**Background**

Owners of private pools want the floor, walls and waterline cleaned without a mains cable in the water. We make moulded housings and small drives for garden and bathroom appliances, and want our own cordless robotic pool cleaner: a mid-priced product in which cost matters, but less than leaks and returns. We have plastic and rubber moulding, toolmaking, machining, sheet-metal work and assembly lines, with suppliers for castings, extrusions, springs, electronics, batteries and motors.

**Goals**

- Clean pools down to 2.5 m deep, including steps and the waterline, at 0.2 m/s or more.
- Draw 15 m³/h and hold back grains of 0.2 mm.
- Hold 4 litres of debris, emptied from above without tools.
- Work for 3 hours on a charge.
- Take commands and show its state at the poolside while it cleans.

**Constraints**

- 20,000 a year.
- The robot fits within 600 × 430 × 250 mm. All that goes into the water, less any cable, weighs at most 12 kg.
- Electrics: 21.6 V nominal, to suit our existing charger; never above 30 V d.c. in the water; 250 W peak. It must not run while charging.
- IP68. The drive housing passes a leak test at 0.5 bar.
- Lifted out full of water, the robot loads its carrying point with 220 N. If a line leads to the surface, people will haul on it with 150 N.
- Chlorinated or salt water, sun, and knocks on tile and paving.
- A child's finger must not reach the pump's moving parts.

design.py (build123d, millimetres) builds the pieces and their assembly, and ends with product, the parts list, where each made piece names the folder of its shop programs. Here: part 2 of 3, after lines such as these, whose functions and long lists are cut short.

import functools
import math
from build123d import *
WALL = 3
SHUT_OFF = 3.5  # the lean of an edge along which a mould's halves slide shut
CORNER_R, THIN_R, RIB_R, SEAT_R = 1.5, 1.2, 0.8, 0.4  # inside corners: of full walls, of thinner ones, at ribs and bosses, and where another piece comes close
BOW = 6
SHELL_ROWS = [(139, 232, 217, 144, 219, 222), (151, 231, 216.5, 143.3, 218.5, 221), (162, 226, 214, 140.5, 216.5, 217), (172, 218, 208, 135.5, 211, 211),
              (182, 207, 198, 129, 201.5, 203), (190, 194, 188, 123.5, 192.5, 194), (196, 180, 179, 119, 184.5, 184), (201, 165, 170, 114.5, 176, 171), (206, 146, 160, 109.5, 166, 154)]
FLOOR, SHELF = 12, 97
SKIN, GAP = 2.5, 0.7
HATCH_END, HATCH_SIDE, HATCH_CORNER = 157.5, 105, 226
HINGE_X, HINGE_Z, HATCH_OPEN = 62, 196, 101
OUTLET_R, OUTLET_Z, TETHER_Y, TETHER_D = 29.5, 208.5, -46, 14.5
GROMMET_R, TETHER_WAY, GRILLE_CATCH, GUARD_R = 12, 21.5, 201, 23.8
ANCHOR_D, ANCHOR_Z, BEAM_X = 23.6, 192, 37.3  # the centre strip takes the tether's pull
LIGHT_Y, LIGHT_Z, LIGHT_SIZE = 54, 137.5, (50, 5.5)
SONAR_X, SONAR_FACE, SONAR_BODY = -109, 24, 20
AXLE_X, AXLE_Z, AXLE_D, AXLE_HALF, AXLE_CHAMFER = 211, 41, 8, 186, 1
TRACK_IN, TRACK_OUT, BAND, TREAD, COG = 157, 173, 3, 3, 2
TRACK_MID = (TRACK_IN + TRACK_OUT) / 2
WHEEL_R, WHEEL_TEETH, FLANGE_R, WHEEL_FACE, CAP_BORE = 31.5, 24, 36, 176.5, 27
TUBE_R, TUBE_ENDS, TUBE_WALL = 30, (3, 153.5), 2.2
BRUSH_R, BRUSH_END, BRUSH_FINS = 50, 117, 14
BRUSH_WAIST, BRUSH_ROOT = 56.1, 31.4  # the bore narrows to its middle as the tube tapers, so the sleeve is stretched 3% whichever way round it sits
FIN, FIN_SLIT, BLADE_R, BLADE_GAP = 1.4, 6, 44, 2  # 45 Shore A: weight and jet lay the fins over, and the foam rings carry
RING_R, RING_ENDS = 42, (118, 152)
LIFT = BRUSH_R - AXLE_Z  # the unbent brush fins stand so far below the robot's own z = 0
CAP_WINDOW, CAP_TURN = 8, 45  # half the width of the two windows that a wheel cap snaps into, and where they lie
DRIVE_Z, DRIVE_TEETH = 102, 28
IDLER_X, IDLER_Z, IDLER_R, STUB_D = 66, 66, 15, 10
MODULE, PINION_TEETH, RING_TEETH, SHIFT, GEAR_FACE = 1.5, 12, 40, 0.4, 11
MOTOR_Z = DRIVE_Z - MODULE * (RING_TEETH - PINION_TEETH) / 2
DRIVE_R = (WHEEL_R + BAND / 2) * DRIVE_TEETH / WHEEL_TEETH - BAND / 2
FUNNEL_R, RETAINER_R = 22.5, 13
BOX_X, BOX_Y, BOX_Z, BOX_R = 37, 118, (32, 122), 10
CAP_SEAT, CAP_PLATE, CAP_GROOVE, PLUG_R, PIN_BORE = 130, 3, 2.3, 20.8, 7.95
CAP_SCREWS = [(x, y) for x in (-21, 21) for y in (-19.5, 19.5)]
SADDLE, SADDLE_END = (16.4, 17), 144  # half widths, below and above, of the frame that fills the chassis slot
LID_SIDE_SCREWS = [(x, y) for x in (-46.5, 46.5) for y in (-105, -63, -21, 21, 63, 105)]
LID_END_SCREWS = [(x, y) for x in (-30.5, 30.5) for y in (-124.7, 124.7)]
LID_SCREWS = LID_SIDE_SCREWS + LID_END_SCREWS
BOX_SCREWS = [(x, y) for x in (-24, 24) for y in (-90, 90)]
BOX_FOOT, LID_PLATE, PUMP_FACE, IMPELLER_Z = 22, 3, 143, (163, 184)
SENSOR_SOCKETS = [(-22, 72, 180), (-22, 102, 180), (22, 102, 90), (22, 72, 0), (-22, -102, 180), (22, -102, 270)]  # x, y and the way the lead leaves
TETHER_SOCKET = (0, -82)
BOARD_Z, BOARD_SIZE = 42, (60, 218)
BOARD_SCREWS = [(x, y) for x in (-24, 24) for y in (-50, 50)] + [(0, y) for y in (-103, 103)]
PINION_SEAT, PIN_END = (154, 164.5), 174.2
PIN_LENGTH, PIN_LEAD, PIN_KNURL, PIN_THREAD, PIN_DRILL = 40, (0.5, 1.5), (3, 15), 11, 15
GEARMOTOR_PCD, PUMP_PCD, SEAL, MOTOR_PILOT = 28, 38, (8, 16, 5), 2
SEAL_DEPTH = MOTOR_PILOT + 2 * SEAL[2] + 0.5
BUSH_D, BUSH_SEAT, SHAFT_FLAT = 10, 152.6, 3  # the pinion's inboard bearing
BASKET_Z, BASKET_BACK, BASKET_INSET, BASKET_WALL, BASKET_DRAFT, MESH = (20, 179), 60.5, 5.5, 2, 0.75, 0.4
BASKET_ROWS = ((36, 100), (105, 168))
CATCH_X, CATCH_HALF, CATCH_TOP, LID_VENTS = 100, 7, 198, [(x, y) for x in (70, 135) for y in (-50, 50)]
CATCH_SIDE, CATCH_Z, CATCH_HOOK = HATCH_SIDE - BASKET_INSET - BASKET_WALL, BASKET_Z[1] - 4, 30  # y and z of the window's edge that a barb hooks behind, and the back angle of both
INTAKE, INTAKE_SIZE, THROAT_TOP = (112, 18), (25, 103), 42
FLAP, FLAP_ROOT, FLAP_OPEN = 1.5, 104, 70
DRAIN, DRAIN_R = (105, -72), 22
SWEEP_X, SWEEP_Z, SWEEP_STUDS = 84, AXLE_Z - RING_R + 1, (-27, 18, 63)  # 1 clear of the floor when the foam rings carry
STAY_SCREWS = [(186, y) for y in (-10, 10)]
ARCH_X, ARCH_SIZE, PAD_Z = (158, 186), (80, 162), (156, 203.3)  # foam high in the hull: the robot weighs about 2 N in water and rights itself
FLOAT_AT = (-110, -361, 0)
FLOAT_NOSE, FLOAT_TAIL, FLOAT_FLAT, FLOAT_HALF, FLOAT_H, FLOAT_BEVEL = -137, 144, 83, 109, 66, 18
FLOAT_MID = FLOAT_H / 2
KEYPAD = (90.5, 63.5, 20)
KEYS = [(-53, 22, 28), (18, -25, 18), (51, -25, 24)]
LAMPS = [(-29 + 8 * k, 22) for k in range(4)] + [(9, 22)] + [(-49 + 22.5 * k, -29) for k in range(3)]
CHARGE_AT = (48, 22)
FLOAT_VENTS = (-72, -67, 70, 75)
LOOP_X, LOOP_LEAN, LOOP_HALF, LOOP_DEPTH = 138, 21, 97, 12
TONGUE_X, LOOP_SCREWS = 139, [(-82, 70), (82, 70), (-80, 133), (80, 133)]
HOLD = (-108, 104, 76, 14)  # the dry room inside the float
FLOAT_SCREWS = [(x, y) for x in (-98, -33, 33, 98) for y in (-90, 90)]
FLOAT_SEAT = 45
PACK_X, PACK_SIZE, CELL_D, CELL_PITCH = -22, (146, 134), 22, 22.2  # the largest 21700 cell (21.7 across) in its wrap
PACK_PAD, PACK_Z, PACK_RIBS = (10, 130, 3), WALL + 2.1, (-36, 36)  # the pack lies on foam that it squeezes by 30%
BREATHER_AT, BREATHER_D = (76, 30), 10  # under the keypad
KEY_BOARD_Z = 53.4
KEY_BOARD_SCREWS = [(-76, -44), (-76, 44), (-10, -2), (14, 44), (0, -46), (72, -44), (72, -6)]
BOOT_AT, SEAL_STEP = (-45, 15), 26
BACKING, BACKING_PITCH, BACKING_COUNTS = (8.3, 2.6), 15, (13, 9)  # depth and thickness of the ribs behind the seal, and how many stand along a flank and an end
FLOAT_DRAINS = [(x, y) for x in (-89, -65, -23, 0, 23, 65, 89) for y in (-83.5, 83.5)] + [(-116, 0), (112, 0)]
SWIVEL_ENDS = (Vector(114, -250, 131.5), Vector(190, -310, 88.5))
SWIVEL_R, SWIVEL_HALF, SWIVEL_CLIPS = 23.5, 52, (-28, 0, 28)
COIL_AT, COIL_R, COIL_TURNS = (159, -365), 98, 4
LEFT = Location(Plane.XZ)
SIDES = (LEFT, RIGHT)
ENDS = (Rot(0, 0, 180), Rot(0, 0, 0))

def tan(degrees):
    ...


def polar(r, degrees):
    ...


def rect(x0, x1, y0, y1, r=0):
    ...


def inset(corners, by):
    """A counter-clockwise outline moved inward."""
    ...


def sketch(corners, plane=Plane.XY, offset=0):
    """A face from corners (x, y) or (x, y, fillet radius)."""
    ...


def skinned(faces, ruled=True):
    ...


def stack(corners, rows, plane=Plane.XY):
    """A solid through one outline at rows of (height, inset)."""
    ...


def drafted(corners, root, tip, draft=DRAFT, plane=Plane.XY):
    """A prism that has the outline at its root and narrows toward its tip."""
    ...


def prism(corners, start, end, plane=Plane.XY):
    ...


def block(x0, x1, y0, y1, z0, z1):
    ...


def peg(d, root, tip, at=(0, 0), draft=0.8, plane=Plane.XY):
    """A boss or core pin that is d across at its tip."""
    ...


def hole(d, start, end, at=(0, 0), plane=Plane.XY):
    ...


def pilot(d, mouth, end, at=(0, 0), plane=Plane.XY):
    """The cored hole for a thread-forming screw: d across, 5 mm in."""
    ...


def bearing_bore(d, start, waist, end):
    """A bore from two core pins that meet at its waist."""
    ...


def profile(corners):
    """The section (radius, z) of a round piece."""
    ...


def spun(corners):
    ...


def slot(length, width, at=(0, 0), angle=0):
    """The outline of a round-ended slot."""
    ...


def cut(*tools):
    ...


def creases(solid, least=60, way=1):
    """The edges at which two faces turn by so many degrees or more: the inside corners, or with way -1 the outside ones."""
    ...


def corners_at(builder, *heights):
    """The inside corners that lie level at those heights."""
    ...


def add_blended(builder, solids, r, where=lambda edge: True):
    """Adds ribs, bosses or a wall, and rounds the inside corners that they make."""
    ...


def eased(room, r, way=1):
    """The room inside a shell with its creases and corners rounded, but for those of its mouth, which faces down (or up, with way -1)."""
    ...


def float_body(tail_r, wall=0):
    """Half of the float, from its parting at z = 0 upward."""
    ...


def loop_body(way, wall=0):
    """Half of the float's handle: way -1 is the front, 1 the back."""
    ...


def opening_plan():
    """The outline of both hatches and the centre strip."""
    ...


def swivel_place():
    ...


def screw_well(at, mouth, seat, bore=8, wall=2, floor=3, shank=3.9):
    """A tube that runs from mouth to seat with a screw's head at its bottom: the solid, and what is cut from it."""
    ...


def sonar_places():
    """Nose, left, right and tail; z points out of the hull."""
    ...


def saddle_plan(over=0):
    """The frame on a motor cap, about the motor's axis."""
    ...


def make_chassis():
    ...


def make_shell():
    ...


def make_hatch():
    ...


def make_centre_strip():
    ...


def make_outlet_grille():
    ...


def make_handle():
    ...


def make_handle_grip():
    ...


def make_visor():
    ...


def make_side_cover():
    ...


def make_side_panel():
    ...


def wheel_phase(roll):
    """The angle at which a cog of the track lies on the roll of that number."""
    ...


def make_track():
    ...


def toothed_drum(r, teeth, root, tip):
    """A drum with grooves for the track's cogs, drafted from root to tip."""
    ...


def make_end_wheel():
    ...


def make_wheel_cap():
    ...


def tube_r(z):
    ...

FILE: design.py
def tube_notches():
    return [Rot(0, 0, 90 * k) * drafted(rect(TUBE_R - 5, TUBE_R + 2, -3.2, 3.2), TUBE_ENDS[1] + 1, TUBE_ENDS[1] - 7.5, SHUT_OFF) for k in range(4)]


def make_roller_tube():
    near, far = TUBE_ENDS
    with BuildPart() as tube:
        revolve(profile([(0, near), (tube_r(near), near, 1.5), (TUBE_R, far), (TUBE_R - TUBE_WALL, far), (tube_r(near) - TUBE_WALL, near + 2.5), (7.6, near + 2.5), (7.4, near + 9), (0, near + 9)]), Axis.Z)
        cut(bearing_bore(10.15, near - 1, near + 4.5, near + 10), *tube_notches())
        with PolarLocations(tube_r(near) - 7.5, 4, 45):  # the tube floods and drains
            Cylinder(4, 2 * near + 8, mode=Mode.SUBTRACT)
    return tube.part


def make_brush_sleeve():
    """Chevron fins, slit into tabs, with short blades between them. Each stands free, so that it can lie over and wipe."""
    half, root, rise = (BRUSH_END - TUBE_ENDS[0]) / 2, BRUSH_ROOT, 15
    chevron = [(rise, -half), (rise + FIN, -half), (FIN - rise, 0), (rise + FIN, half), (rise, half), (-rise, 0)]
    lane = prism(inset(chevron, -BLADE_GAP), 15, BRUSH_R + 2, Plane.YZ)
    with BuildPart() as brush:
        fin = prism(chevron, 15, BRUSH_R + 2, Plane.YZ) & spun(rect(root - 1.6, BRUSH_R, -half - 1, half + 1))
        fin = fin.cut(*[spun(rect(BRUSH_R - FIN_SLIT, BRUSH_R + 1, z * half / 3 - 0.6, z * half / 3 + 0.6)) for z in (-2, -1, 1, 2)])
        rings = [spun([(root - 1, z - 0.6), (BLADE_R, z - 0.5), (BLADE_R, z + 0.5), (root - 1, z + 0.6)]) for z in (half * (k - 5.5) / 6 for k in range(12))]
        blades = [min(ring.cut(lane, Rot(0, 0, 360 / BRUSH_FINS) * lane).solids(), key=lambda part: part.volume) for ring in rings]
        Cylinder(root, 2 * half)
        cut(bearing_bore(BRUSH_WAIST, -half - 1, 0, half + 1))
        with PolarLocations(0, BRUSH_FINS):
            add([fin, *blades])
    return brush.part


def make_foam_ring():
    near, far = RING_ENDS
    with BuildPart() as ring:
        revolve(profile([(tube_r(near) - 1.5, near), (RING_R, near, 2), (RING_R - 0.4, far, 3), (tube_r(far) - 1.5, far)]), Axis.Z)  # stretched 5% on its tube
    return ring.part


def make_axle():
    with BuildPart() as axle:
        Cylinder(AXLE_D / 2, 2 * AXLE_HALF)
        chamfer(axle.edges().filter_by(GeomType.CIRCLE), AXLE_CHAMFER)
    return axle.part


def make_axle_stay():
    x, top = STAY_SCREWS[0][0], SHELF
    with BuildPart() as stay:
        extrude(sketch([(AXLE_X - 9, AXLE_Z - 9, 8), (AXLE_X + 9, AXLE_Z - 9, 8), (AXLE_X + 9, AXLE_Z + 6, 20), (x + 12, top - 2), (x - 12, top - 2)]), 1.8, both=True)
        add([drafted(rect(x - 12, x + 12, top - 3.2, top), 0, z, 0.5) for z in (-16, 16)])
        cut(hole(AXLE_D + 0.25, -3, 3, (AXLE_X, AXLE_Z)), *[drafted(rect(x - 2, x + 2, top - 5, top + 1), 17 * z, 8 * z, 0.6) for z in (-1, 1)])
    return stay.part


def gear_face(teeth, root, tip, thicker, z):
    """Involute teeth of 20 degrees, the first on +x."""
    pitch = MODULE * teeth / 2
    base = pitch * math.cos(math.radians(20))
    involute = lambda angle: math.tan(angle) - angle
    half = lambda r: math.degrees((math.pi / 2 + 2 * SHIFT * tan(20)) / teeth + thicker / (2 * pitch) + involute(math.radians(20)) - involute(math.acos(min(1, base / r))))
    low, edges = max(root, base), []
    for k in range(teeth):
        at = lambda r, side, step=0: (*polar(r, 360 * (k + step) / teeth + side * half(r)), z)
        edges += [Edge.make_three_point_arc(*[at(r, side) for r in (low, (low + tip) / 2, tip)]) for side in (-1, 1)] + [Edge.make_line(at(tip, -1), at(tip, 1)), Edge.make_line(at(root, 1), at(root, -1, 1))]
        edges += [Edge.make_line(at(root, side), at(low, side)) for side in (-1, 1) if low > root]
    return Face(Wire(edges))


def make_drive_wheel():
    back, gear, web, front = TRACK_IN - 1, TRACK_OUT - 1.5 - GEAR_FACE, TRACK_OUT - 1.5, TRACK_OUT + 1
    pitch = MODULE * RING_TEETH / 2
    root = pitch + MODULE * (1.25 + SHIFT)
    with BuildPart() as wheel:
        add(toothed_drum(DRIVE_R, DRIVE_TEETH, back, front))
        cut(peg(2 * root + 0.5, back - 1, gear))
        cut(skinned([gear_face(RING_TEETH, pitch - MODULE * (1 - SHIFT) + by, root + by, 0.08 + 1.6 * by, z) for z, by in ((gear - 1, 0.17), (web, 0))]))
        fillet(corners_at(wheel, web), SEAT_R)
        add_blended(wheel, peg(13.6, web + 1, back), THIN_R)
        cut(bearing_bore(AXLE_D + 0.2, back - 1, TRACK_MID, front + 1))
    return wheel.part


def flat_bore(mouth, end):
    """The cored bore for an 8 shaft with a flat to 7."""
    return peg(8.03, mouth, end, draft=0.65) - drafted(rect(3.02, 6, -6, 6), end + 1, mouth - 1, 0.65)


def shaft_flats(start, end):
    """What two flats take off a gearmotor's shaft. They are 6 across at the root and taper a little, so the screw draws the pinion tight on them."""
    return [side * prism([(SHAFT_FLAT, start), (6, start), (6, end), (SHAFT_FLAT - (end - start) * tan(0.6), end)], -6, 6, Plane.XZ) for side in ENDS]


def make_pinion():
    pitch, front = MODULE * PINION_TEETH / 2, TRACK_OUT - 2.2
    with BuildPart() as pinion:
        add(skinned([gear_face(PINION_TEETH, pitch - MODULE * (1.25 - SHIFT) - by, pitch + MODULE * (0.95 + SHIFT) - by, 0.05 - 1.8 * by, z) for z, by in ((front - GEAR_FACE, 0), (front, 0.15))]))
        add(peg(14.5, front - GEAR_FACE + 1, PINION_SEAT[0]))
        cut(peg(8.02, PINION_SEAT[0] - 0.2, PINION_SEAT[1] + 0.1, draft=0.6).cut(*shaft_flats(PINION_SEAT[0] - 0.2, PINION_SEAT[1] + 1)), hole(4.4, PINION_SEAT[1], front), peg(9.4, front + 1, PINION_SEAT[1] + 2.5))
    return pinion.part


def make_idler():
    near, far = TRACK_IN - 1.7, WHEEL_FACE - 0.8
    middle, hub = (near + far) / 2, STUB_D / 2 + 0.24
    with BuildPart() as idler:
        revolve(profile([(hub, near), (hub + 2, near), (hub + 2.15, middle - 1.2), (IDLER_R - 2.2, middle - 1.2), (IDLER_R - 2.05, near), (IDLER_R - 0.15, near), (IDLER_R, middle),
                         (IDLER_R - 0.15, far), (IDLER_R - 2.05, far), (IDLER_R - 2.2, middle + 1.2), (hub + 2.15, middle + 1.2), (hub + 2, far), (hub - 0.24, far)]), Axis.Z)
        fillet(creases(idler), THIN_R)
    return idler.part


def make_wheel_pin():
    r, (lead_r, lead) = AXLE_D / 2, PIN_LEAD  # knurled where it sits in the motor cap, M5 in its outer end
    with BuildPart() as pin:
        revolve(profile([(0, -PIN_LENGTH), (r - lead_r, -PIN_LENGTH), (r, lead - PIN_LENGTH), (r, -0.4), (r - 0.4, 0), (2.7, 0), (2.5, -0.2), (2.5, -PIN_THREAD),
                         (2.1, -PIN_THREAD), (2.1, -PIN_DRILL), (0, -PIN_DRILL - 2.1 / tan(59))]), Axis.Z)
    return pin.part


def plug_windows():
    """Two grooves come up through the retainer's floor and end in ledges for the plug's beads."""
    ring = spun([(5.8, PIN_END - 1), (7.46, PIN_END - 1), (7.4, PIN_END + 3.45), (5.86, PIN_END + 3.45)])
    return [end * (ring & drafted(rect(0, 10, -2.7, 2.7), PIN_END - 1, PIN_END + 4)) for end in ENDS]


def make_wheel_retainer():
    seat, face = PIN_END, PIN_END + 7
    with BuildPart() as retainer:
        revolve(profile([(2.7, seat), (9, seat), (9.1, face - 2), (RETAINER_R - 2, face - 2), (RETAINER_R - 1.9, seat), (RETAINER_R, seat), (RETAINER_R - 0.15, face, 0.8), (7.08, face), (7, seat + 2), (2.7, seat + 2)]), Axis.Z)
        cut(*plug_windows())
    return retainer.part


def make_hub_plug():
    seat = PIN_END + 2
    with BuildPart() as plug:
        revolve(profile([(5.8, seat), (6.8, seat), (6.95, seat + 1.4), (7.02, seat + 6.6), (5.6, seat + 6.6), (5.5, seat + 5.4), (0, seat + 5.4), (0, seat + 4), (5.7, seat + 4)]), Axis.Z)
        add(spun([(6.3, seat), (6.8, seat), (7.33, seat + 0.9), (7.33, seat + 1.4), (6.3, seat + 1.4)]) & block(-10, 10, -2.3, 2.3, seat, seat + 2))  # two beads
        with Locations((0, 0, seat + 5.8)), PolarLocations(3, 3, 30):
            Box(6, 1.3, 1.6)
    return plug.part


def box_plan(grow=0):
    return inset(rect(-BOX_X, BOX_X, -BOX_Y, BOX_Y, BOX_R), -grow)


def lid_plan():
    return rect(-BOX_X - 14.5, BOX_X + 14.5, -BOX_Y - 11, BOX_Y + 11, 10)


def box_body(wall=0):
    return stack(box_plan(-wall), [(BOX_Z[1] + bool(wall), 0), (BOX_Z[0] + wall, 1.5)])


def make_motor_box():
    low, top = BOX_Z
    with BuildPart() as box:
        add(box_body())
        loft([sketch(box_plan(-1), offset=top - 4.6), sketch(inset(lid_plan(), 0.1), offset=top - 4), sketch(lid_plan(), offset=top)], ruled=True)
        add([side * peg(2 * PLUG_R + 9.8, BOX_Y - 2, CAP_SEAT, (0, MOTOR_Z)) for side in SIDES])
        fillet(creases(box), CORNER_R)
        ribs = [[sketch(rect(*sorted((x * 0.7, x * deep)), y - half, y + half), offset=z) for z, deep, half in ((top - 2, 1.03, 1.45), (low + 6, 0.94, 0.55))] for x, y in LID_SIDE_SCREWS]
        add_blended(box, [skinned(faces) for faces in ribs] + [peg(8.6, low + 1, BOX_FOOT, at) for at in BOX_SCREWS], RIB_R)  # ribs against 0.5 bar, and feet
        add([peg(7.2, top - 2, top - 14, at) for at in LID_SCREWS] + [drafted(rect(x - 1.1, x + 1.1, *sorted((y * 0.92, y))), top - 2, top - 13) for x, y in LID_END_SCREWS])
        add([side * peg(7.6, BOX_Y - 2, CAP_SEAT, (x, MOTOR_Z + y)) for side in SIDES for x, y in CAP_SCREWS])
        cut(box_body(WALL))
        fillet(corners_at(box, low + WALL), CORNER_R)
        add_blended(box, [peg(6.4, low + 1, BOARD_Z, at) for at in BOARD_SCREWS], RIB_R)
        cut(prism(box_plan(3.6), top - 2.3, top + 1) - prism(box_plan(-0.6), top - 3, top + 2))
        for side in SIDES:
            cut(side * peg(2 * PLUG_R + 0.3, CAP_SEAT + 1, BOX_Y - 6, (0, MOTOR_Z)), side * hole(2 * PLUG_R + 7.8, CAP_SEAT - CAP_GROOVE, CAP_SEAT + 1, (0, MOTOR_Z)))
            cut(*[side * pilot(2.8, CAP_SEAT, CAP_SEAT - 11.5, (x, MOTOR_Z + y)) for x, y in CAP_SCREWS])
        cut(*[pilot(2.8, top, top - 12, at) for at in LID_SCREWS], *[pilot(3.4, BOX_FOOT, low + 1, at) for at in BOX_SCREWS], *[pilot(2.3, BOARD_Z, low + 1.6, at) for at in BOARD_SCREWS])
    return box.part


def seal_tower(face):
    """It stands round a motor's shaft, on the outside of the wall that the flange lies on."""
    return peg(SEAL[1] + 4.8, face + 1, face + SEAL_DEPTH + 4, draft=1.5)


def seal_bore(face):
    """16 H8 (ISO 6194), reamed from the dry side for two lip seals; the motor's pilot centres in it and shuts them in."""
    r, floor = SEAL[1] / 2, face + SEAL_DEPTH
    return spun([(0, face - 1), (r + 0.5, face - 1), (r + 0.5, face), (r, face + 0.5), (r, floor), (0, floor + r / tan(59))])


def motor_screws(circle):
    return [polar(circle / 2, 45 + 90 * k) for k in range(4)]


def make_box_lid():
    """Die-cast: it is stiff on its O-ring, and gives the pump motor's heat to the water."""
    low, roof = BOX_Z[1], PUMP_FACE + LID_PLATE
    with BuildPart() as lid:
        add(drafted(lid_plan(), low, low + LID_PLATE, 2))
        add(drafted(box_plan(-WALL - 0.1), low + 1, low - 3.5, 5) - drafted(box_plan(-WALL - 2), low - 4.5, low, 5))
        revolve(profile([(0, low + 1), (34.5, low + 1), (34.5, low + LID_PLATE), (32.7, low + LID_PLATE + 1.5), (32, roof, 3), (0, roof)]), Axis.Z)
        add(seal_tower(PUMP_FACE))
        add([Rot(0, 0, 12 * (k + 0.5)) * drafted(rect(28, 31.6, -1.4, 1.4, 1), PUMP_FACE + 1, IMPELLER_Z[0] + 2.5, 1.5) for k in range(30)])  # outside the impeller and up to the duct, at most 4.4 apart, they keep fingers out
        cut(spun([(0, low - 0.5), (30.1, low - 0.5), (29.2, PUMP_FACE, 0.8), (0, PUMP_FACE)]), seal_bore(PUMP_FACE), peg(9, roof + 16, PUMP_FACE + SEAL_DEPTH, draft=4))
        holes = [(20.2, TETHER_SOCKET)] + [(12.2, at[:2]) for at in SENSOR_SOCKETS] + [(3.8, at) for at in LID_SCREWS]
        cut(*[peg(d, low + 5, low, at, 3) for d, at in holes], *[peg(4.2, roof + 1, PUMP_FACE, at, 3) for at in motor_screws(PUMP_PCD)])
    return lid.part


def pin_bore():
    """Drilled and reamed for the wheel pin."""
    floor = PIN_END - PIN_LENGTH
    return Pos(0, DRIVE_Z - MOTOR_Z) * spun([(0, floor - PIN_BORE / 2 / tan(59)), (PIN_BORE / 2, floor), (PIN_BORE / 2, TRACK_IN), (0, TRACK_IN)])


def make_motor_cap():
    """Die-cast: it gives the gearmotor's heat to the water, and carries the pinion's bearing and the drive wheel's pin."""
    face, pin = CAP_SEAT + CAP_PLATE, (0, DRIVE_Z - MOTOR_Z)
    top, wide = saddle_plan()[-1][1], SADDLE[1] + 1.5
    with BuildPart() as cap:
        add(drafted([(-27.5, -27, 6), (27.5, -27, 6), (27.5, 27, 6), (wide, 34, 4), (wide, top + 0.2, 2), (-wide, top + 0.2, 2), (-wide, 34, 4), (-27.5, 27, 6)], CAP_SEAT, face, 2))
        revolve(profile([(18.2, CAP_SEAT + 1), (18.7, CAP_SEAT - 8), (PLUG_R - 0.7, CAP_SEAT - 8), (PLUG_R - 0.15, CAP_SEAT - 6.5), (PLUG_R + 0.1, CAP_SEAT + 1)]), Axis.Z)
        add(drafted(saddle_plan(), face - 1, SADDLE_END, 1.5) - drafted(inset(saddle_plan(), 2.1), SADDLE_END + 1, face, 3))
        add([seal_tower(CAP_SEAT), peg(BUSH_D + 5.6, CAP_SEAT + SEAL_DEPTH, BUSH_SEAT, draft=2), peg(13.2, face - 1, TRACK_IN - 1.3, pin, 1.5)])
        add([drafted(web, face - 1, SADDLE_END - 1, 2.5) for web in (rect(-1.5, 1.5, 9.5, top - 1), rect(-15.5, 15.5, pin[1] - 1.5, pin[1] + 1.5))])  # webs that stay the pin's boss
        cut(seal_bore(CAP_SEAT), hole(BUSH_D, CAP_SEAT, BUSH_SEAT + 1), pin_bore())
        cut(*[peg(3.8, face + 1, CAP_SEAT, at, 3) for at in CAP_SCREWS], *[peg(3.2, face + 1, CAP_SEAT, at, 3) for at in motor_screws(GEARMOTOR_PCD)])
    return cap.part


def blade_frame(k):
    """A blade's middle plane: x runs out from the hub."""
    return Rot(0, 0, 72 * k) * Pos(0, 0, IMPELLER_Z[0] + 10) * Rot(-28, 0, 0)


def make_impeller():
    low, top = IMPELLER_Z
    fan = prism([(0, 0), polar(36, -30), polar(36, 30)], low, top) & hole(2 * OUTLET_R - 4, low, top)
    with BuildPart() as impeller:
        revolve(profile([(0, low), (6.9, low), (7.1, low + 10), (6.9, top), (0, top)]), Axis.Z)
        add_blended(impeller, [blade_frame(k) * block(4, 32, -20, 20, -1, 1) & Rot(0, 0, 72 * k) * fan for k in range(5)], RIB_R, lambda edge: abs((edge % 0.5).Z) < 0.9)
        cut(flat_bore(low - 1, top - 2.9), hole(4.4, top - 4, top + 1))
    return impeller.part


def basket_plan():
    half = inset(opening_plan(), BASKET_INSET)[:3] + [(BASKET_BACK, HATCH_SIDE - BASKET_INSET, 7)]
    return half + [(x, -y, r) for x, y, r in half[:0:-1]]


def basket_body(by=0, low=0, high=0):
    z0, z1 = BASKET_Z[0] + low, BASKET_Z[1] + high
    return stack(basket_plan(), [(z, by + (BASKET_Z[1] - z) * tan(BASKET_DRAFT)) for z in (z0, z1)])


def basket_windows():
    """Groups of windows, each with the way that its slide draws."""
    across = lambda x0, x1, spans: [block(x0, x1, a, b, *z) for a, b in spans for z in BASKET_ROWS]
    sides = lambda y0, y1: [block(a, b, y0, y1, *z) for a, b in ((69, 87), (91, 108)) for z in BASKET_ROWS]
    return [("-X", across(50, 66, ((-86, -46), (-42, -2), (2, 42), (46, 86)))), ("+X", across(136, 160, ((-56, -30), (-26, -2), (2, 26), (30, 56)))), ("+Y", sides(88, 105)), ("-Y", sides(-105, -88))]


def make_filter_mesh():
    with BuildPart() as mesh:  # a hot tool welds it to the inside of the basket's ribs
        add(basket_body(BASKET_WALL, 10, -8))
        cut(basket_body(BASKET_WALL + MESH, 9, -7))
    return mesh.part


def throat_plan(grow=0):
    (x, y), (length, width) = INTAKE, INTAKE_SIZE
    return inset(rect(x - length / 2, x + length / 2, y - width / 2, y + width / 2, 4), -grow)


def flap_studs():
    return [(INTAKE[0] - INTAKE_SIZE[0] / 2 + 1, INTAKE[1] + y) for y in (-38, 0, 38)]


def lid_catches():
    """The windows for the lid's barbs. Their heads rise outward through the wall."""
    sill, head = CATCH_Z - 3.5, CATCH_Z + BASKET_WALL * tan(CATCH_HOOK)
    section = [(92, sill), (102, sill), (102, head), (CATCH_SIDE + BASKET_WALL, head), (CATCH_SIDE, CATCH_Z), (92, CATCH_Z)]
    window = prism(section, CATCH_X - CATCH_HALF - 1, CATCH_X + CATCH_HALF + 1, Plane.YZ)
    return [window.mirror(Plane.XZ), window]


def make_basket():
    low = BASKET_Z[0]
    with BuildPart() as basket:
        add(basket_body())
        cut(basket_body(BASKET_WALL, BASKET_WALL, 1).cut(drafted(throat_plan(4.6), low, THROAT_TOP)))
        cut(*[hole(3.4, THROAT_TOP - 3, THROAT_TOP + 1, at) for at in flap_studs()])
        cut(drafted(throat_plan(2.6), low - 1, THROAT_TOP - 2), Pos(2.5, 0) * prism(throat_plan(-2.5), THROAT_TOP - 3, THROAT_TOP + 1))
        cut(*lid_catches(), *[window for _, group in basket_windows() for window in group])
    return basket.part


def catch_lines():
    """A hairpin spring on the basket's lid, as (y, z): its outer line with the barb, and its inner line. The barb is hooked, so the basket's weight draws it in."""
    side, top, tip, foot = CATCH_SIDE, BASKET_Z[1], CATCH_Z - 0.25, CATCH_Z - 3.2
    outer = [(side - 7.3, top), (side - 7, CATCH_TOP, 2), (side - 0.6, CATCH_TOP, 2), (side - 0.3, tip - 1.5 * tan(CATCH_HOOK)), (side + 1.2, tip), (side + 1.2, tip - 1), (side - 0.4, foot)]
    inner = [(side - 5.3, top), (side - 5.05, CATCH_TOP - 2), (side - 2.55, CATCH_TOP - 2), (side - 2.2, foot)]
    return outer, inner


def catch_room():
    return stack(rect(CATCH_X - CATCH_HALF, CATCH_X + CATCH_HALF, -110, 110), [(z, abs(z - BASKET_Z[1]) * tan(SHUT_OFF)) for z in (CATCH_Z - 4, BASKET_Z[1], CATCH_TOP + 1)])


def make_basket_lid():
    """A finger on each hairpin draws its barb out of the basket's window."""
    top = BASKET_Z[1]
    outer, inner = catch_lines()
    catch = prism(outer + inner[::-1], 0, 200, Plane.YZ) & catch_room()
    notch = block(CATCH_X - CATCH_HALF - 1.2, CATCH_X + CATCH_HALF + 1.2, inner[0][0], 110, top - 8, top + 3)
    with BuildPart() as lid:
        extrude(sketch(basket_plan(), offset=top), 2)
        add(drafted(inset(basket_plan(), BASKET_WALL + 0.3), top + 1, top - 7) - drafted(inset(basket_plan(), BASKET_WALL + 1.8), top - 8, top))
        cut(notch, notch.mirror(Plane.XZ), *[hole(1.5, top - 1, top + 3, at) for at in LID_VENTS])  # the air leaves by the holes and the notches
        add([catch, catch.mirror(Plane.XZ)])
        add(stack(slot(90, 2.2, (104, 0), 90), [(top + 1, 0), (201.7, 0.3)]))  # the fin is its handle, and the shut hatch holds it down
    return lid.part


def make_intake_flap():
    under = THROAT_TOP - 2  # the intake's check valve, on three barbed studs
    barb = spun([(0, under - 3), (1.1, under - 3), (2.4, under - 0.6), (2.4, under), (1.65, under), (1.65, THROAT_TOP + 1), (0, THROAT_TOP + 1)])
    with BuildPart() as flap:
        extrude(sketch(throat_plan(3.6), offset=THROAT_TOP), FLAP)
        with Locations(*flap_studs()):
            add(barb)
    return flap.part


def stud(at):
    """A rubber stud that is pulled up through the chassis floor."""
    return Pos(*at) * spun([(0, FLOOR - 1), (2.45, FLOOR - 1), (2.45, FLOOR + WALL), (3.2, FLOOR + WALL), (3.2, FLOOR + WALL + 0.6), (1.5, FLOOR + WALL + 3.5), (0, FLOOR + WALL + 3.5)])


def make_drain_valve():
    with BuildPart() as valve:
        revolve(profile([(0, FLOOR - 2.2), (6, FLOOR - 2.2), (DRAIN_R, FLOOR - 1), (DRAIN_R, FLOOR), (0, FLOOR)]), Axis.Z)
        add(stud((0, 0)))
    return valve.part


def make_suction_strip():
    with BuildPart() as strip:
        extrude(sketch([(-6, FLOOR - 2), (3.6, FLOOR - 2), (4.4, SWEEP_Z), (5.6, SWEEP_Z), (6, FLOOR), (-6, FLOOR)], Plane.XZ, -SWEEP_STUDS[-1] - 12), SWEEP_STUDS[-1] - SWEEP_STUDS[0] + 24, dir=(0, -1, 0))
        add([stud((0, y)) for y in SWEEP_STUDS])
    return strip.part


def make_buoyancy_block():
    foot, (wide, top) = SHELF + WALL - 0.3, ARCH_SIZE  # an arch over the bosses of the axle stay
    half = [(16, 118, 4), (16, foot, 0), (wide, foot, 0), (wide, top, 4)]
    with BuildPart() as foam:
        add(drafted(half + [(-y, z, r) for y, z, r in half[::-1]], *ARCH_X, 0.7, Plane.YZ))
    return foam.part


def make_buoyancy_pad():
    with BuildPart() as foam:  # between the beams of the centre strip, clear of duct and tether
        add(drafted(rect(0.5 - BEAM_X, BEAM_X - 0.5, 62, 100, 4), PAD_Z[1], PAD_Z[0]))
    return foam.part


def swivel_body(wall=0):
    r, half = SWIVEL_R - wall, SWIVEL_HALF - wall
    return Rot(0, 90, 0) * spun([(0, -half - 2), (12 - wall / 2, -half), (r, 11 - half - wall / 2, 6 - wall), (r, half - 11 + wall / 2, 6 - wall), (12 - wall / 2, half), (0, half + 2)])


def swivel_windows():
    return [block(x - 5.6, x + 5.6, 13, 30, 7, 14) for x in SWIVEL_CLIPS]


def make_swivel_shell():
    inner = SWIVEL_R - 2.5
    stem = math.sqrt(inner ** 2 - 7 ** 2) - 0.05
    clip = [(stem - 1.5, 11.5), (stem - 1.2, -11.5), (stem - 0.3, -11.5), (stem + 0.8, -8.2), (stem + 0.8, -7.1), (stem, -7.1), (stem, 0), (inner + 1, 0), (inner - 1.5, 11.5)]
    tab = [(inner - 1.9, 9), (inner - 1.7, -2.5), (inner - 0.35, -2.5), (inner - 0.05, 0), (inner + 1, 0), (inner - 0.8, 9)]
    with BuildPart() as shell:
        add(swivel_body() & block(-60, 60, -30, 30, 0, 30))
        cut(swivel_body(2.5).cut(*[drafted(rect(x - 1.1, x + 1.1, -30, 30), 24, -1, 0.7) for x in (-14, 14, -36, 36)]))  # cradle ribs
        fillet([edge for edge in creases(shell) if abs((edge @ 0.5).X) < 40], RIB_R)
        add([prism([(-y, z) for y, z in clip], x - 6, x + 6, Plane.YZ) & drafted(rect(x - 5.5, x + 5.5, -30, 0), 12, -12) for x in SWIVEL_CLIPS])
        add([prism(tab, x - 3, x + 3, Plane.YZ) & drafted(rect(x - 2, x + 2, 0, 30), 10, -3) for x in (-18.5, 18.5)])
        cut(hole(30.1, -34.8, 34.8, plane=Plane.YZ) & block(-40, 40, -20, 20, -14.05, 14.05), hole(20.6, -60, 60, plane=Plane.YZ), *swivel_windows(), *[block(x * 46 - 2, x * 46 + 2, -3, 3, 10, 30) for x in (-1, 1)])
    return shell.part


def hold_plan(grow=0):
    x0, x1, half, r = HOLD
    return inset(rect(x0, x1, -half, half, r), -grow)


def float_half(top, wall=0):
    return Pos(0, 0, FLOAT_MID) * Rot(0 if top else 180, 0, 0) * float_body(24 if top else 31, wall)


def key_openings(play):
    """Diameter and centre of each key, lamp and socket."""
    return [(d + play, (x, y)) for x, y, d in KEYS] + [(4 + play, at) for at in LAMPS] + [(16.2, CHARGE_AT)]


def key_holes(play, low, high):
    return [hole(d, low, high, at) for d, at in key_openings(play)]


def boot_way():
    return [hole(12.2, HOLD[1] - 2, HOLD[1] + 6, BOOT_AT, Plane.YZ), peg(18.4, FLOAT_TAIL + 5, HOLD[1] + 3.8, BOOT_AT, plane=Plane.YZ)]


def float_webs(root, tip, start):
    """Webs from the seal wall to the case, which keep the wall pressed on its O-ring."""
    x0, x1, half, _ = HOLD
    plans = [rect(x - 1, x + 1, *sorted((y * (half + start), y * 101))) for x in (-80, -49, -16, 16, 49, 80) for y in (-1, 1)]
    plans += [rect(a, b, y - 1, y + 1) for a, b in ((x0 - 22, x0 - start), (x1 + start, x1 + 30)) for y in (-22, 22)]
    return [drafted(plan, root, tip, 0.65) for plan in plans]


def seal_backing():
    """Ribs that rise from the bottom's seal wall behind the top's, so that the O-ring cannot push the two apart. The boot takes the place of one."""
    x0, x1, half, _ = HOLD
    (depth, thick), low, high = BACKING, SEAL_STEP - 3.2, SEAL_STEP + 4
    side = [(-2, 0), (depth + 1, 0), (depth + 1, high), (2.5, high), (1.67, high - 1.5), (1.6, low, 1.2), (-2, low)]  # with a lead-in
    rib = prism(side, -thick, thick, Plane.XZ) & drafted(rect(-3, depth, -thick / 2, thick / 2), WALL - 1, high + 1, 0.5)
    xs, ys = ([BACKING_PITCH * (k - (count - 1) / 2) for k in range(count)] for count in BACKING_COUNTS)
    places = [((x0 + x1) / 2 + x, y * half, -90 * y) for x in xs for y in (-1, 1)] + [(x0, y, 0) for y in ys] + [(x1, y, 180) for y in ys if y != BOOT_AT[0]]
    return [Pos(x, y) * Rot(0, 0, turn) * rib for x, y, turn in places]

def tongue(y, z):
    """A plate with two gussets, which stands up inside a leg of the handle."""
    half = [(1.6, 3), (0, 5.9), (-1.6, 5.9)]
    plate = drafted([(TONGUE_X + a, y + b) for a, b in half + [(a, -b) for a, b in half[::-1]]], 42, z + 7, 0.55)
    gussets = [skinned([sketch(rect(x, TONGUE_X - 0.5, y + side - thick, y + side + thick), offset=h) for h, x, thick in ((50, 123.5, 1), (z + 6, 135, 0.7))]) for side in (-4.6, 4.6)]
    return plate.fuse(*gussets) - float_half(True, 1.5)


def make_float_top():
    roof = FLOAT_H - WALL
    with BuildPart() as top:
        add(float_half(True))
        add(Pos(-0.9, 0, 0.9) * float_half(True) & prism(rect(FLOAT_NOSE + 3.5, FLOAT_NOSE + 30, -62, 62, 5), FLOAT_MID + 5, 80))  # bumper
        cut(eased(float_half(True, WALL), CORNER_R))
        wall = stack(hold_plan(), [(roof + 1, -2.4), (SEAL_STEP + 4, -2.05)]) + stack(hold_plan(), [(SEAL_STEP + 5, 0.05), (SEAL_STEP - 0.6, 0.12), (SEAL_STEP - 2, 0.6)]) - stack(hold_plan(), [(roof + 2, 2), (SEAL_STEP - 3, 1.55)])
        add_blended(top, wall, RIB_R, lambda edge: edge.center().Z > FLOAT_MID)  # seal wall: the O-ring is stretched on up to its shoulder
        inner = [peg(7.4, FLOAT_H, FLOAT_SEAT, at) for at in FLOAT_SCREWS] + [peg(6.2, FLOAT_H, KEY_BOARD_Z + 1.6, at) for at in KEY_BOARD_SCREWS]
        add([solid & float_half(True, WALL / 2) for solid in inner + float_webs(roof + 1, FLOAT_MID + 0.5, 1.5)])
        add([drafted(rect(PACK_X + x - 7, PACK_X + x + 7, y - 1.3, y + 1.3), roof + 1, PACK_Z + CELL_D, 0.5) for x in PACK_RIBS for y in (-2.5 * CELL_PITCH, 2.5 * CELL_PITCH)])  # they hold the pack down
        add([tongue(*at) for at in LOOP_SCREWS[:2]])
        extrude(sketch(rect(-KEYPAD[0] - 0.4, KEYPAD[0] + 0.4, -KEYPAD[1] - 0.4, KEYPAD[1] + 0.4, KEYPAD[2]), offset=FLOAT_H - 0.6), 1, mode=Mode.SUBTRACT)
        x, y = BREATHER_AT
        cut(hole(BREATHER_D, roof - 1, FLOAT_H, BREATHER_AT), block(x, KEYPAD[0] + 0.4, y - 2, y + 2, FLOAT_H - 1.2, FLOAT_H))  # the battery's room breathes under the keypad's edge
        cut(*key_holes(0.4, roof - 1, FLOAT_H + 1), *[prism(slot(11, 2.4, (x, y), 90), 45, 70) for x in FLOAT_VENTS for y in (-99, 99)])
        cut(*[pilot(2.8, FLOAT_SEAT, 57, at) for at in FLOAT_SCREWS], *[pilot(2.3, KEY_BOARD_Z + 1.6, roof + 0.9, at) for at in KEY_BOARD_SCREWS])
        cut(*[hole(3.2, TONGUE_X - 3, TONGUE_X + 3, at, Plane.YZ) for at in LOOP_SCREWS[:2]])
    return top.part


def make_float_bottom():
    wells = [screw_well(at, 0, FLOAT_SEAT, 7.4, 1.8) for at in FLOAT_SCREWS]
    length, width = PACK_SIZE
    with BuildPart() as bottom:
        add(float_half(False))
        cut(eased(float_half(False, WALL), CORNER_R, -1))
        seat = stack(hold_plan(), [(SEAL_STEP, -2.2), (SEAL_STEP + 3.8, -2.25), (FLOAT_MID, -3.4)])  # its mouth leads the O-ring in at 20 degrees
        wall = stack(hold_plan(), [(1, -4.8), (FLOAT_MID - 0.3, -4.45)]) - stack(hold_plan(), [(0, -0.2), (SEAL_STEP + 1, -0.5)]) - seat
        cradle = drafted(rect(PACK_X - length / 2 - 2.3, PACK_X + length / 2 + 2.3, -width / 2 - 2.3, width / 2 + 2.3, 3), 1, 16) - drafted(rect(PACK_X - length / 2 - 0.45, PACK_X + length / 2 + 0.45, -width / 2 - 0.45, width / 2 + 0.45), 17, 0)
        add_blended(bottom, [wall, cradle, *seal_backing()], RIB_R, lambda edge: edge.center().Z < SEAL_STEP / 2)  # seal wall and the pack's cradle
        add([web & float_half(False, WALL / 2) for web in float_webs(WALL - 1, SEAL_STEP + 3, 2.8)])
        add([well & (float_half(False, WALL / 2) + float_half(True)) for well, _ in wells])
        cut(*[tool for _, tools in wells for tool in tools])
        cut(*boot_way(), *[hole(4, -1, 6, at) for at in FLOAT_DRAINS])  # the case outside the seal wall floods and drains
    return bottom.part


def loop_seats():
    """Each screw of the float's handle, with the x at which its front and its back boss end."""
    return [((y, z), *((TONGUE_X - 1.35, TONGUE_X + 1.35) if k < 2 else [LOOP_X + (z - FLOAT_H) * tan(LOOP_LEAN)] * 2)) for k, (y, z) in enumerate(LOOP_SCREWS)]


def loop_apron():
    """The blend from the float's deck up into the handle."""
    toe = LOOP_X - LOOP_DEPTH
    side = [(-15, 0.45), (-3, 0.2), (-3, -8), (4, -8), (4, 3.2), (1.5, 3.2), (-2, 1.8, 8), (-15, 1.45)]
    return prism([(toe + x, FLOAT_H + z, *r) for x, z, *r in side], -100, 100, Plane.XZ) & drafted(rect(-FLOAT_FLAT, FLOAT_FLAT, 0, 100), toe + 5, toe - 16, plane=Plane.YZ)


@functools.cache
def loop_core():
    """The handle's room, out to the middle of its walls."""
    return loop_body(-1, 1) + loop_body(1, 1)


def float_room():
    """The float's case, with a little play, where the handle sits on it."""
    return Pos(0.2, 0, 0.2) * float_half(True)


def make_float_handle_front():
    with BuildPart() as front:
        add([loop_body(-1), loop_apron()])
        cut(loop_body(-1, SKIN))
        add([peg(6.4, x - 14, x, at, plane=Plane.YZ) & loop_core() for at, x, _ in loop_seats()])
        cut(float_room(), *[pilot(2.3, x + 2, x - 8.7, at, Plane.YZ) for at, x, _ in loop_seats()], *[block(x, x + 8, y - 6.2, y + 6.2, z - 25, z + 7.5) & loop_body(-1, SKIN - 0.1) for (y, z), x, _ in loop_seats()[:2]])
    return front.part


def make_float_handle_back():
    with BuildPart() as back:
        add(loop_body(1))
        cut(loop_body(1, SKIN))
        add([peg(9.2, x + 16, x, at, plane=Plane.YZ) & loop_core() for at, _, x in loop_seats()])
        cut(float_room(), *[hole(3.2, x - 1, x + 4, at, Plane.YZ) for at, _, x in loop_seats()], *[peg(6, x + 20, x + 2.2, at, plane=Plane.YZ) for at, _, x in loop_seats()])
    return back.part


def make_keypad():
    length, width, r = KEYPAD
    with BuildPart() as keypad:
        extrude(sketch(rect(-length, length, -width, width, r)), 0.5)
        cut(*key_holes(0.4, -1, 1))
    return keypad.part


def key_mat_plan():
    return [(-71, -41, 5), (67, -41, 5), (67, -8, 5), (22, -8, 5), (22, 40, 5), (-71, 40, 5)]


def make_key_mat():
    roof, board = FLOAT_H - WALL, KEY_BOARD_Z + 1.6  # under the keypad
    with BuildPart() as mat:
        add(drafted(key_mat_plan(), roof, board - 0.3))
        add([peg(d, roof - 1, FLOAT_H + 1, (x, y), 1) for x, y, d in KEYS])
        cut(drafted(inset(key_mat_plan(), 2), board - 1, roof - 1.5), *[peg(d - 3, roof - 2, FLOAT_H - 0.8, (x, y), 1) for x, y, d in KEYS])
        add([peg(4.5, FLOAT_H, board + 4.65, (x, y)) for x, y, _ in KEYS] + [peg(3.9, roof - 1, tip, at) for at in LAMPS for tip in (board + 2, FLOAT_H + 0.2)])
        cut(hole(7, board, roof + 1, KEY_BOARD_SCREWS[2]))
    return mat.part


def key_board_plan():
    return [(-81, -50, 2), (77, -50, 2), (77, -1, 2), (24, -1, 2), (24, 49, 2), (-81, 49, 2)]


def main_board_plan():
    return rect(-BOARD_SIZE[0] / 2, BOARD_SIZE[0] / 2, -BOARD_SIZE[1] / 2, BOARD_SIZE[1] / 2, 5)


def bare_board(plan, screws):
    with BuildPart() as board:
        extrude(sketch(plan), 1.6)
        with Locations(*screws):
            Cylinder(1.6, 4, mode=Mode.SUBTRACT)
    return board.part


def make_key_board():
    return bare_board(key_board_plan(), KEY_BOARD_SCREWS)


def make_main_board():
    return bare_board(main_board_plan(), BOARD_SCREWS)


# Bought parts


def cross_recess(d, top):
    with Locations((0, 0, top)), PolarLocations(0, 2, 0, 180):
        Box(d * 0.95, d * 0.22, d * 0.8, mode=Mode.SUBTRACT)


def make_tapping_screw(d, length):
    r, high = 0.95 * d, 0.83 * d
    with BuildPart() as screw:
        revolve(profile([(0, -length), (0.1 * d, -length), (d / 2, 0.8 * d - length), (d / 2, 0), (r, 0), (r, 0.48 * d), (0.63 * d, high), (0, high)]), Axis.Z)
        cross_recess(d, high)
    return screw.part


def make_pan_screw(d, length):
    r, high = {3: (2.8, 2.4), 4: (4, 3.1), 5: (4.75, 3.7)}[d]
    with BuildPart() as screw:
        revolve(profile([(0, -length), (0.39 * d, -length), (d / 2, 0.12 * d - length), (d / 2, 0), (r, 0), (r, 0.45 * high), (0.6 * r, high), (0, high)]), Axis.Z)
        cross_recess(d, high)
    return screw.part


def make_turned(corners):
    with BuildPart() as part:
        revolve(profile(corners), Axis.Z)
    return part.part


def make_nut(d, flats, high):
    with BuildPart() as nut:
        with BuildSketch():
            RegularPolygon(flats / 2, 6, major_radius=False)
            Circle(d / 2, mode=Mode.SUBTRACT)
        extrude(amount=high)
    return nut.part


def make_o_ring(bore, cord):
    with BuildPart() as ring:
        Torus((bore + cord) / 2, cord / 2)
    return ring.part


def make_cord_ring(plan, cord):
    """An O-ring as it lies in a groove of that outline."""
    path = sketch(plan).outer_wire()
    with BuildPart() as ring:
        sweep(Plane(path @ 0, z_dir=path % 0) * Face(Wire.make_circle(cord / 2)), path)
    return ring.part


def make_motor_shaft(length, milled):
    """Stainless, 8 with one or two flats and M4 in its end."""
    with BuildPart() as shaft:
        revolve(profile([(0, -8), (4, -8), (4, length - 0.6), (3.4, length), (2, length), (2, length - 10), (0, length - 10)]), Axis.Z)
        cut(*milled)
    return shaft.part


def make_motor_case(side, circle, thread):
    """Its flange face lies on z = 0, with a 16 pilot and four tapped holes."""
    with BuildPart() as case:
        revolve(profile([(0, -8.3), (4.05, -8.3), (4.05, MOTOR_PILOT), (7.98, MOTOR_PILOT), (7.98, 0), *side, (0, side[-1][1])][::-1]), Axis.Z)
        cut(*[hole(thread, -7, 1, at) for at in motor_screws(circle)])
    return case.part


def make_sensor_socket():
    with BuildPart() as socket:
        revolve(profile([(0, -9), (6, -9), (6, 3), (4, 3), (4, 11), (2.8, 11), (2.8, 4), (0, 4)]), Axis.Z)
        with BuildSketch():
            RegularPolygon(7.5, 6, major_radius=False)
        extrude(amount=3)
        cut(block(2, 3.3, -0.6, 0.6, 6, 12))  # keyway
    return socket.part


def make_sensor_plug():
    with BuildPart() as plug:
        revolve(profile([(0, 4.2), (2.7, 4.2), (2.7, 11), (4, 11), (4, 4), (5.2, 4), (5.2, 13), (4.2, 13.5), (4.2, 22), (0, 22)]), Axis.Z)
        add(peg(6, 0, 16, (0, 17.5), 2, Plane.YZ))
    return plug.part


def make_light():
    length, high = LIGHT_SIZE
    with BuildPart() as light:
        extrude(sketch(slot(length, high), offset=-WALL - 1), WALL + 1.1)
        extrude(sketch(rect(-16, 16, -5, 5, 2), offset=-WALL - 5.2), 5)
    return light.part


def make_tether_socket():
    with BuildPart() as socket:
        revolve(profile([(0, -13), (10, -13), (10, 0), (12.5, 0), (12.5, 3), (8, 3), (8, 14), (5.8, 14), (5.8, 4), (0, 4)]), Axis.Z)
        cut(block(5, 6.8, -1.2, 1.2, 6, 15))  # keyway
    return socket.part


def make_tether_plug():
    with BuildPart() as plug:
        revolve(profile([(0, 4.2), (5.7, 4.2), (5.7, 14), (8, 14), (8, 4), (10.5, 4), (10.5, 16), (8, 16.5), (8, 28), (0, 28)]), Axis.Z)
        cut(*[Rot(0, 0, 45 * k) * hole(3, 3, 17, (11.3, 0)) for k in range(8)])
        add(peg(9, 0, 20, (0, 22), 2, Plane.YZ))
    return plug.part


def make_tether_anchor():
    """Moulded on where the buoyant jacket ends; the bare cable goes on from it in a slack loop."""
    with BuildPart() as anchor:
        revolve(profile([(0, ANCHOR_Z - 12), (4, ANCHOR_Z - 12), (5.5, ANCHOR_Z - 4), (ANCHOR_D / 2 + 1.9, ANCHOR_Z - 4), (ANCHOR_D / 2 + 1.9, ANCHOR_Z), (ANCHOR_D / 2 + 0.15, ANCHOR_Z),
                         (ANCHOR_D / 2 + 0.04, ANCHOR_Z + 10.5), (ANCHOR_D / 2 - 0.6, ANCHOR_Z + 11.5), (0, ANCHOR_Z + 11.5)]), Axis.Z)
    return anchor.part


def make_grommet():
    """Slit, so that it goes round the tether."""
    bore, groove, under, over = TETHER_D / 2, TETHER_WAY / 2, OUTLET_Z - SKIN, OUTLET_Z + 2.5
    with BuildPart() as grommet:
        revolve(profile([(bore, under - 2), (groove - 0.5, under - 2), (groove + 0.8, under - 0.6), (groove + 0.8, under), (groove, under), (groove, OUTLET_Z), (GROMMET_R, OUTLET_Z), (GROMMET_R, over, 1), (bore, over)]), Axis.Z)
        cut(block(-0.1, 0.1, 0, 20, under - 3, over + 1))
    return grommet.part


def make_charge_cap():
    with BuildPart() as cap:
        revolve(profile([(8, 6.5), (10.6, 6.5), (10.6, 19, 1.2), (2.6, 19), (2.6, 23), (0, 23), (0, 14), (8, 14)]), Axis.Z)
        cut(*[Rot(0, 0, 36 * k) * hole(4, 10.5, 20, (11.8, 0)) for k in range(10)])
    return cap.part


def make_slip_ring_body():
    with BuildPart() as body:
        revolve(profile([(0, -30), (8.1, -30), (8.1, -34.6), (15, -34.6), (15, 34.6), (10, 34.6), (10, 52), (8.5, 55), (0, 55)]), Axis.Z)
        Box(28, 40, 120, mode=Mode.INTERSECT)  # two flats
    return body.part


def make_battery_pack():
    length, width = PACK_SIZE
    with BuildPart() as pack:
        with Locations((0, 0, CELL_D / 2)):
            Box(length, width, 9)
            with GridLocations(72, CELL_PITCH, 2, 6):
                Cylinder(CELL_D / 2, 70, rotation=(0, 90, 0))
        with Locations((length / 2 - 8, 0, CELL_D + 1)):  # protection board
            Box(12, 70, 4)
    return pack.part


def make_pack_pad():
    with BuildPart() as pad:
        Box(*PACK_PAD, align=(Align.CENTER, Align.CENTER, Align.MIN))
    return pad.part


def tapped(spots, d, pitch, start, end, male=False):
    return [{"male": male, "d": d, "pitch": pitch, "from": [*at, start], "to": [*at, end]} for at in spots]


def tether_points():
    """From the swivel through the coil to the float."""
    a, b = SWIVEL_ENDS
    along, rise = (b - a).normalized(), 13.6
    points = [["swivel", list((a + b) / 2 + along * 55 + Vector(0, 0, LIFT)), list(along)], ["hull", [232, -330, 80]]]
    steps = 8 * COIL_TURNS + 2
    for k in range(steps):
        x, y = polar(COIL_R, -14 - 45 * k)
        points.append(["hull", [COIL_AT[0] + x, COIL_AT[1] + y, TETHER_D / 2 + rise * (steps - 1 - k) / 8]])
    return points + [["hull", [144, -460, TETHER_D / 2]], ["hull", [96, -426, 9]], ["hull", [FLOAT_AT[0] + FLOAT_TAIL + 10, FLOAT_AT[1] + BOOT_AT[0], BOOT_AT[1]], [-1, 0, 0]]]


if __name__ == "__main__":
    ROBOT, FLOAT, FLIP = Pos(0, 0, LIFT), Pos(FLOAT_AT), Rot(180, 0, 0)
    SWIVEL, ALONG_X = ROBOT * swivel_place(), Rot(0, 90, 0)
    LID_TOP, WASHER, GASKET = BOX_Z[1] + LID_PLATE, 0.8, 1
    SOCKET_SEAT = LID_TOP + GASKET
    ends, sides = [ROBOT * end for end in ENDS], [ROBOT * side for side in SIDES]
    corners = [(side, x) for side in sides for x in (-1, 1)]
    hubs = [side * Pos(x * AXLE_X, AXLE_Z) * Rot(0, 0, wheel_phase(0 if x > 0 else 4)) for side, x in corners]
    drives = [side * Pos(0, DRIVE_Z) for side in sides]
    motors = [side * Pos(0, MOTOR_Z) for side in sides]
    pinions = [place * Rot(0, 0, (wheel_phase(2) + 90) * RING_TEETH / PINION_TEETH - 90) for place in motors]
    flanges = [place * Pos(0, 0, CAP_SEAT) for place in motors] + [ROBOT * Pos(0, 0, PUMP_FACE)]
    shaft_ends = [place * Pos(0, 0, PINION_SEAT[1] + 2.5) for place in motors] + [ROBOT * Pos(0, 0, IMPELLER_Z[1])]
    sonars = [ROBOT * place for place in sonar_places()]
    lights = [ROBOT * Pos(-SHELL_ROWS[0][1] - 0.5 + LIGHT_Y * tan(BOW), y * LIGHT_Y, LIGHT_Z) * Rot(0, 0, -y * BOW) * Location(Plane((0, 0, 0), x_dir=(0, 1, 0), z_dir=(-1, 0, 0))) for y in (-1, 1)]
    charge = FLOAT * Pos(*CHARGE_AT, FLOAT_H - 0.1 + GASKET)
    boot = FLOAT * Pos(HOLD[1] + 3.8 + GASKET, *BOOT_AT) * ALONG_X * Rot(0, 0, 90)
    boot_length = FLOAT_TAIL + 10 - HOLD[1] - 3.8 - GASKET

    hatch, cover, panel, track, cap = make_hatch(), make_side_cover(), make_side_panel(), make_track(), make_motor_cap()
    wheel, wheel_cap, tube, brush, foam_ring = make_end_wheel(), make_wheel_cap(), make_roller_tube(), make_brush_sleeve(), make_foam_ring()
    axle, stay, drive_wheel, pinion, idler, retainer, hub_plug = make_axle(), make_axle_stay(), make_drive_wheel(), make_pinion(), make_idler(), make_wheel_retainer(), make_hub_plug()
    basket, mesh, basket_lid, flap = make_basket(), make_filter_mesh(), make_basket_lid(), make_intake_flap()
    valve, sweep_strip, buoy, swivel_shell = make_drain_valve(), make_suction_strip(), make_buoyancy_block(), make_swivel_shell()
    small, medium, large, long = make_tapping_screw(2.9, 9.5), make_tapping_screw(3.5, 13), make_tapping_screw(4.2, 13), make_tapping_screw(4.2, 16)
    loop_screw, m3, m4, m5 = make_tapping_screw(2.9, 13), make_pan_screw(3, 8), make_pan_screw(4, 10), make_pan_screw(5, 10)
    pump_screw, washer = make_pan_screw(4, 8), make_turned(rect(2.15, 4, 0, WASHER))
    gearmotor = make_motor_case([(18, 0, 0.5), (18, -33), (17.6, -33), (17.6, -87), (15, -87), (15, -99)], GEARMOTOR_PCD, 3)
    gear_shaft = make_motor_shaft(PINION_SEAT[1] + 0.1 - CAP_SEAT, shaft_flats(PINION_SEAT[0] - 0.2 - CAP_SEAT, PINION_SEAT[1] + 1 - CAP_SEAT))
    lip_seal = make_turned([(4, 0), (8, 0), (8, 5), (6.6, 5), (6.6, 1.4), (5.4, 1.4), (5.4, 4), (4.2, 4), (3.75, 3.2), (4, 2)])
    wheel_pin, pad = make_wheel_pin(), make_buoyancy_pad()
    hinge_pin = make_turned([(0, 0), (1.2, 0), (1.5, 0.3), (1.5, 9.7), (1.2, 10), (0, 10)])
    bush = make_turned([(4.04, -1), (7.5, -1), (7.5, 0), (BUSH_D / 2, 0), (BUSH_D / 2, 9), (4.04, 9)])  # in a roller it floats, shut in between tube and stay
    sonar = make_turned([(0, -20), (SONAR_BODY / 2, -20), (SONAR_BODY / 2, 0), (SONAR_FACE / 2, 0), (SONAR_FACE / 2, 3, 1), (0, 3)])
    sonar_nut, nut_12, light, cap_ring = make_nut(20, 24, 4), make_nut(12, 17, 5), make_light(), make_o_ring(42, 3)
    sensor_socket, sensor_plug, pack_pad = make_sensor_socket(), make_sensor_plug(), make_pack_pad()
    sockets = [ROBOT * Pos(x, y, SOCKET_SEAT) * Rot(0, 0, turn) for x, y, turn in SENSOR_SOCKETS]
    inlet = ROBOT * Pos(*TETHER_SOCKET, SOCKET_SEAT)
    gasket_12, gasket_16, gasket_20 = (make_turned(rect(bore / 2, d / 2, -GASKET - 0.1, 0.1)) for bore, d in ((12, 17), (16, 33), (20, 25)))

    assembly = Compound(children=[
        ROBOT * make_chassis(),  # Chassis-1
        ROBOT * make_shell(),  # Shell-1
        ROBOT * make_centre_strip(),  # Centre strip-1
        ROBOT * make_outlet_grille(),  # Outlet grille-1
        *[end * hatch for end in ends],  # Hatch
        *[end * Pos(HINGE_X, 99 * y, HINGE_Z) * Rot(-90 * y, 0, 0) * hinge_pin for end in ends for y in (-1, 1)],  # Hinge pin
        ROBOT * make_handle(),  # Handle-1
        ROBOT * make_handle_grip(),  # Handle grip-1
        ROBOT * make_visor(),  # Visor-1
        *[place * light for place in lights],  # Light strip
        *[place * sonar for place in sonars],  # Sonar
        *[place * Pos(0, 0, -WALL - 4 - hollow) * Rot(0, 0, 90) * sonar_nut for place, hollow in zip(sonars, (0.3, 0.75, 0.75, 1))],  # Sonar nut
        *[side * cover for side in sides],  # Side cover
        *[side * panel for side in sides],  # Side panel
        *[side * track for side in sides],  # Track
        *[hub * wheel for hub in hubs],  # End wheel
        *[hub * Rot(0, 0, CAP_TURN) * wheel_cap for hub in hubs],  # Wheel cap
        *[hub * tube for hub in hubs],  # Roller tube
        *[hub * Pos(0, 0, TUBE_ENDS[0]) * bush for hub in hubs],  # Roller bush
        *[hub * foam_ring for hub in hubs],  # Foam ring
        *[sides[0] * Pos(x * y * AXLE_X, AXLE_Z, y * (BRUSH_END + TUBE_ENDS[0]) / 2) * brush for y in (1, -1) for x in (-1, 1)],  # Brush sleeve
        *[sides[0] * Pos(x * AXLE_X, AXLE_Z) * axle for x in (-1, 1)],  # Axle
        *[end * LEFT * stay for end in ends],  # Axle stay
        *[place * Rot(0, 0, wheel_phase(2)) * drive_wheel for place in drives],  # Drive wheel
        *[place * Pos(0, 0, PIN_END) * wheel_pin for place in drives],  # Wheel pin
        *[place * retainer for place in drives],  # Wheel retainer
        *[place * Pos(0, 0, PIN_END + 2) * m5 for place in drives],  # Retainer screw
        *[place * hub_plug for place in drives],  # Hub plug
        *[side * Pos(x * IDLER_X, IDLER_Z) * idler for side, x in corners],  # Idler
        ROBOT * make_motor_box(),  # Motor box-1
        ROBOT * make_box_lid(),  # Box lid-1
        ROBOT * Pos(0, 0, BOX_Z[1] - 1.15) * make_cord_ring(box_plan(1.5), 3),  # Lid O-ring-1
        *[place * cap for place in motors],  # Motor cap
        *[place * Pos(0, 0, CAP_SEAT - CAP_GROOVE / 2) * cap_ring for place in motors],  # Cap O-ring
        *[place * gearmotor for place in flanges[:2]],  # Gearmotor
        *[place * Pos(0, 0, CAP_SEAT) * gear_shaft for place in pinions],  # Gearmotor shaft
        *[place * pinion for place in pinions],  # Pinion
        flanges[2] * make_motor_case([(28.5, 0, 1), (28.5, -56), (27.5, -56), (27.5, -70)], PUMP_PCD, 4),  # Pump motor-1
        flanges[2] * make_motor_shaft(IMPELLER_Z[1] - 2.9 - PUMP_FACE, [block(SHAFT_FLAT, 5, -5, 5, IMPELLER_Z[0] - PUMP_FACE - 0.2, 50)]),  # Pump shaft-1
        ROBOT * make_impeller(),  # Impeller-1
        *[place * Pos(0, 0, SEAL_DEPTH - k * SEAL[2]) * lip_seal for place in flanges for k in (1, 2)],  # Lip seal
        *[place * Pos(0, 0, BUSH_SEAT) * FLIP * bush for place in motors],  # Pinion bush
        *[place * washer for place in shaft_ends],  # Toothed washer
        *[place * Pos(0, 0, WASHER) * m4 for place in shaft_ends],  # Shaft screw
        *[place * Pos(*at, CAP_PLATE) * m3 for place in flanges[:2] for at in motor_screws(GEARMOTOR_PCD)],  # Gearmotor screw
        *[flanges[2] * Pos(*at, LID_PLATE) * pump_screw for at in motor_screws(PUMP_PCD)],  # Pump screw
        *[place * Pos(*at, CAP_PLATE) * medium for place in flanges[:2] for at in CAP_SCREWS],  # Cap screw
        *[ROBOT * Pos(*at, LID_TOP) * medium for at in LID_SCREWS],  # Lid screw
        ROBOT * Pos(0, 0, BOARD_Z) * make_main_board(),  # Main board-1
        *[ROBOT * Pos(*at, BOARD_Z + 1.6) * small for at in BOARD_SCREWS],  # Main board screw
        *[place * sensor_socket for place in sockets],  # Sensor socket
        *[place * sensor_plug for place in sockets],  # Sensor plug
        *[place * gasket_12 for place in sockets],  # Sensor gasket
        *[ROBOT * Pos(x, y, BOX_Z[1] - 5) * Rot(0, 0, 90) * nut_12 for x, y, _ in SENSOR_SOCKETS],  # Sensor nut
        inlet * make_tether_socket(),  # Tether socket-1
        inlet * gasket_20,  # Socket gasket-1
        ROBOT * Pos(*TETHER_SOCKET, BOX_Z[1] - 6) * make_nut(20, 26, 6),  # Socket nut-1
        inlet * make_tether_plug(),  # Tether plug-1
        ROBOT * Pos(0, TETHER_Y) * make_tether_anchor(),  # Tether anchor-1
        ROBOT * Pos(0, TETHER_Y) * make_grommet(),  # Tether grommet-1
        *[end * basket for end in ends],  # Basket
        *[end * mesh for end in ends],  # Filter mesh
        *[end * basket_lid for end in ends],  # Basket lid
        *[end * flap for end in ends],  # Intake flap
        *[end * Pos(*DRAIN) * valve for end in ends],  # Drain valve
        *[end * Pos(SWEEP_X, 0) * sweep_strip for end in ends],  # Suction strip
        *[end * buoy for end in ends],  # Buoyancy block
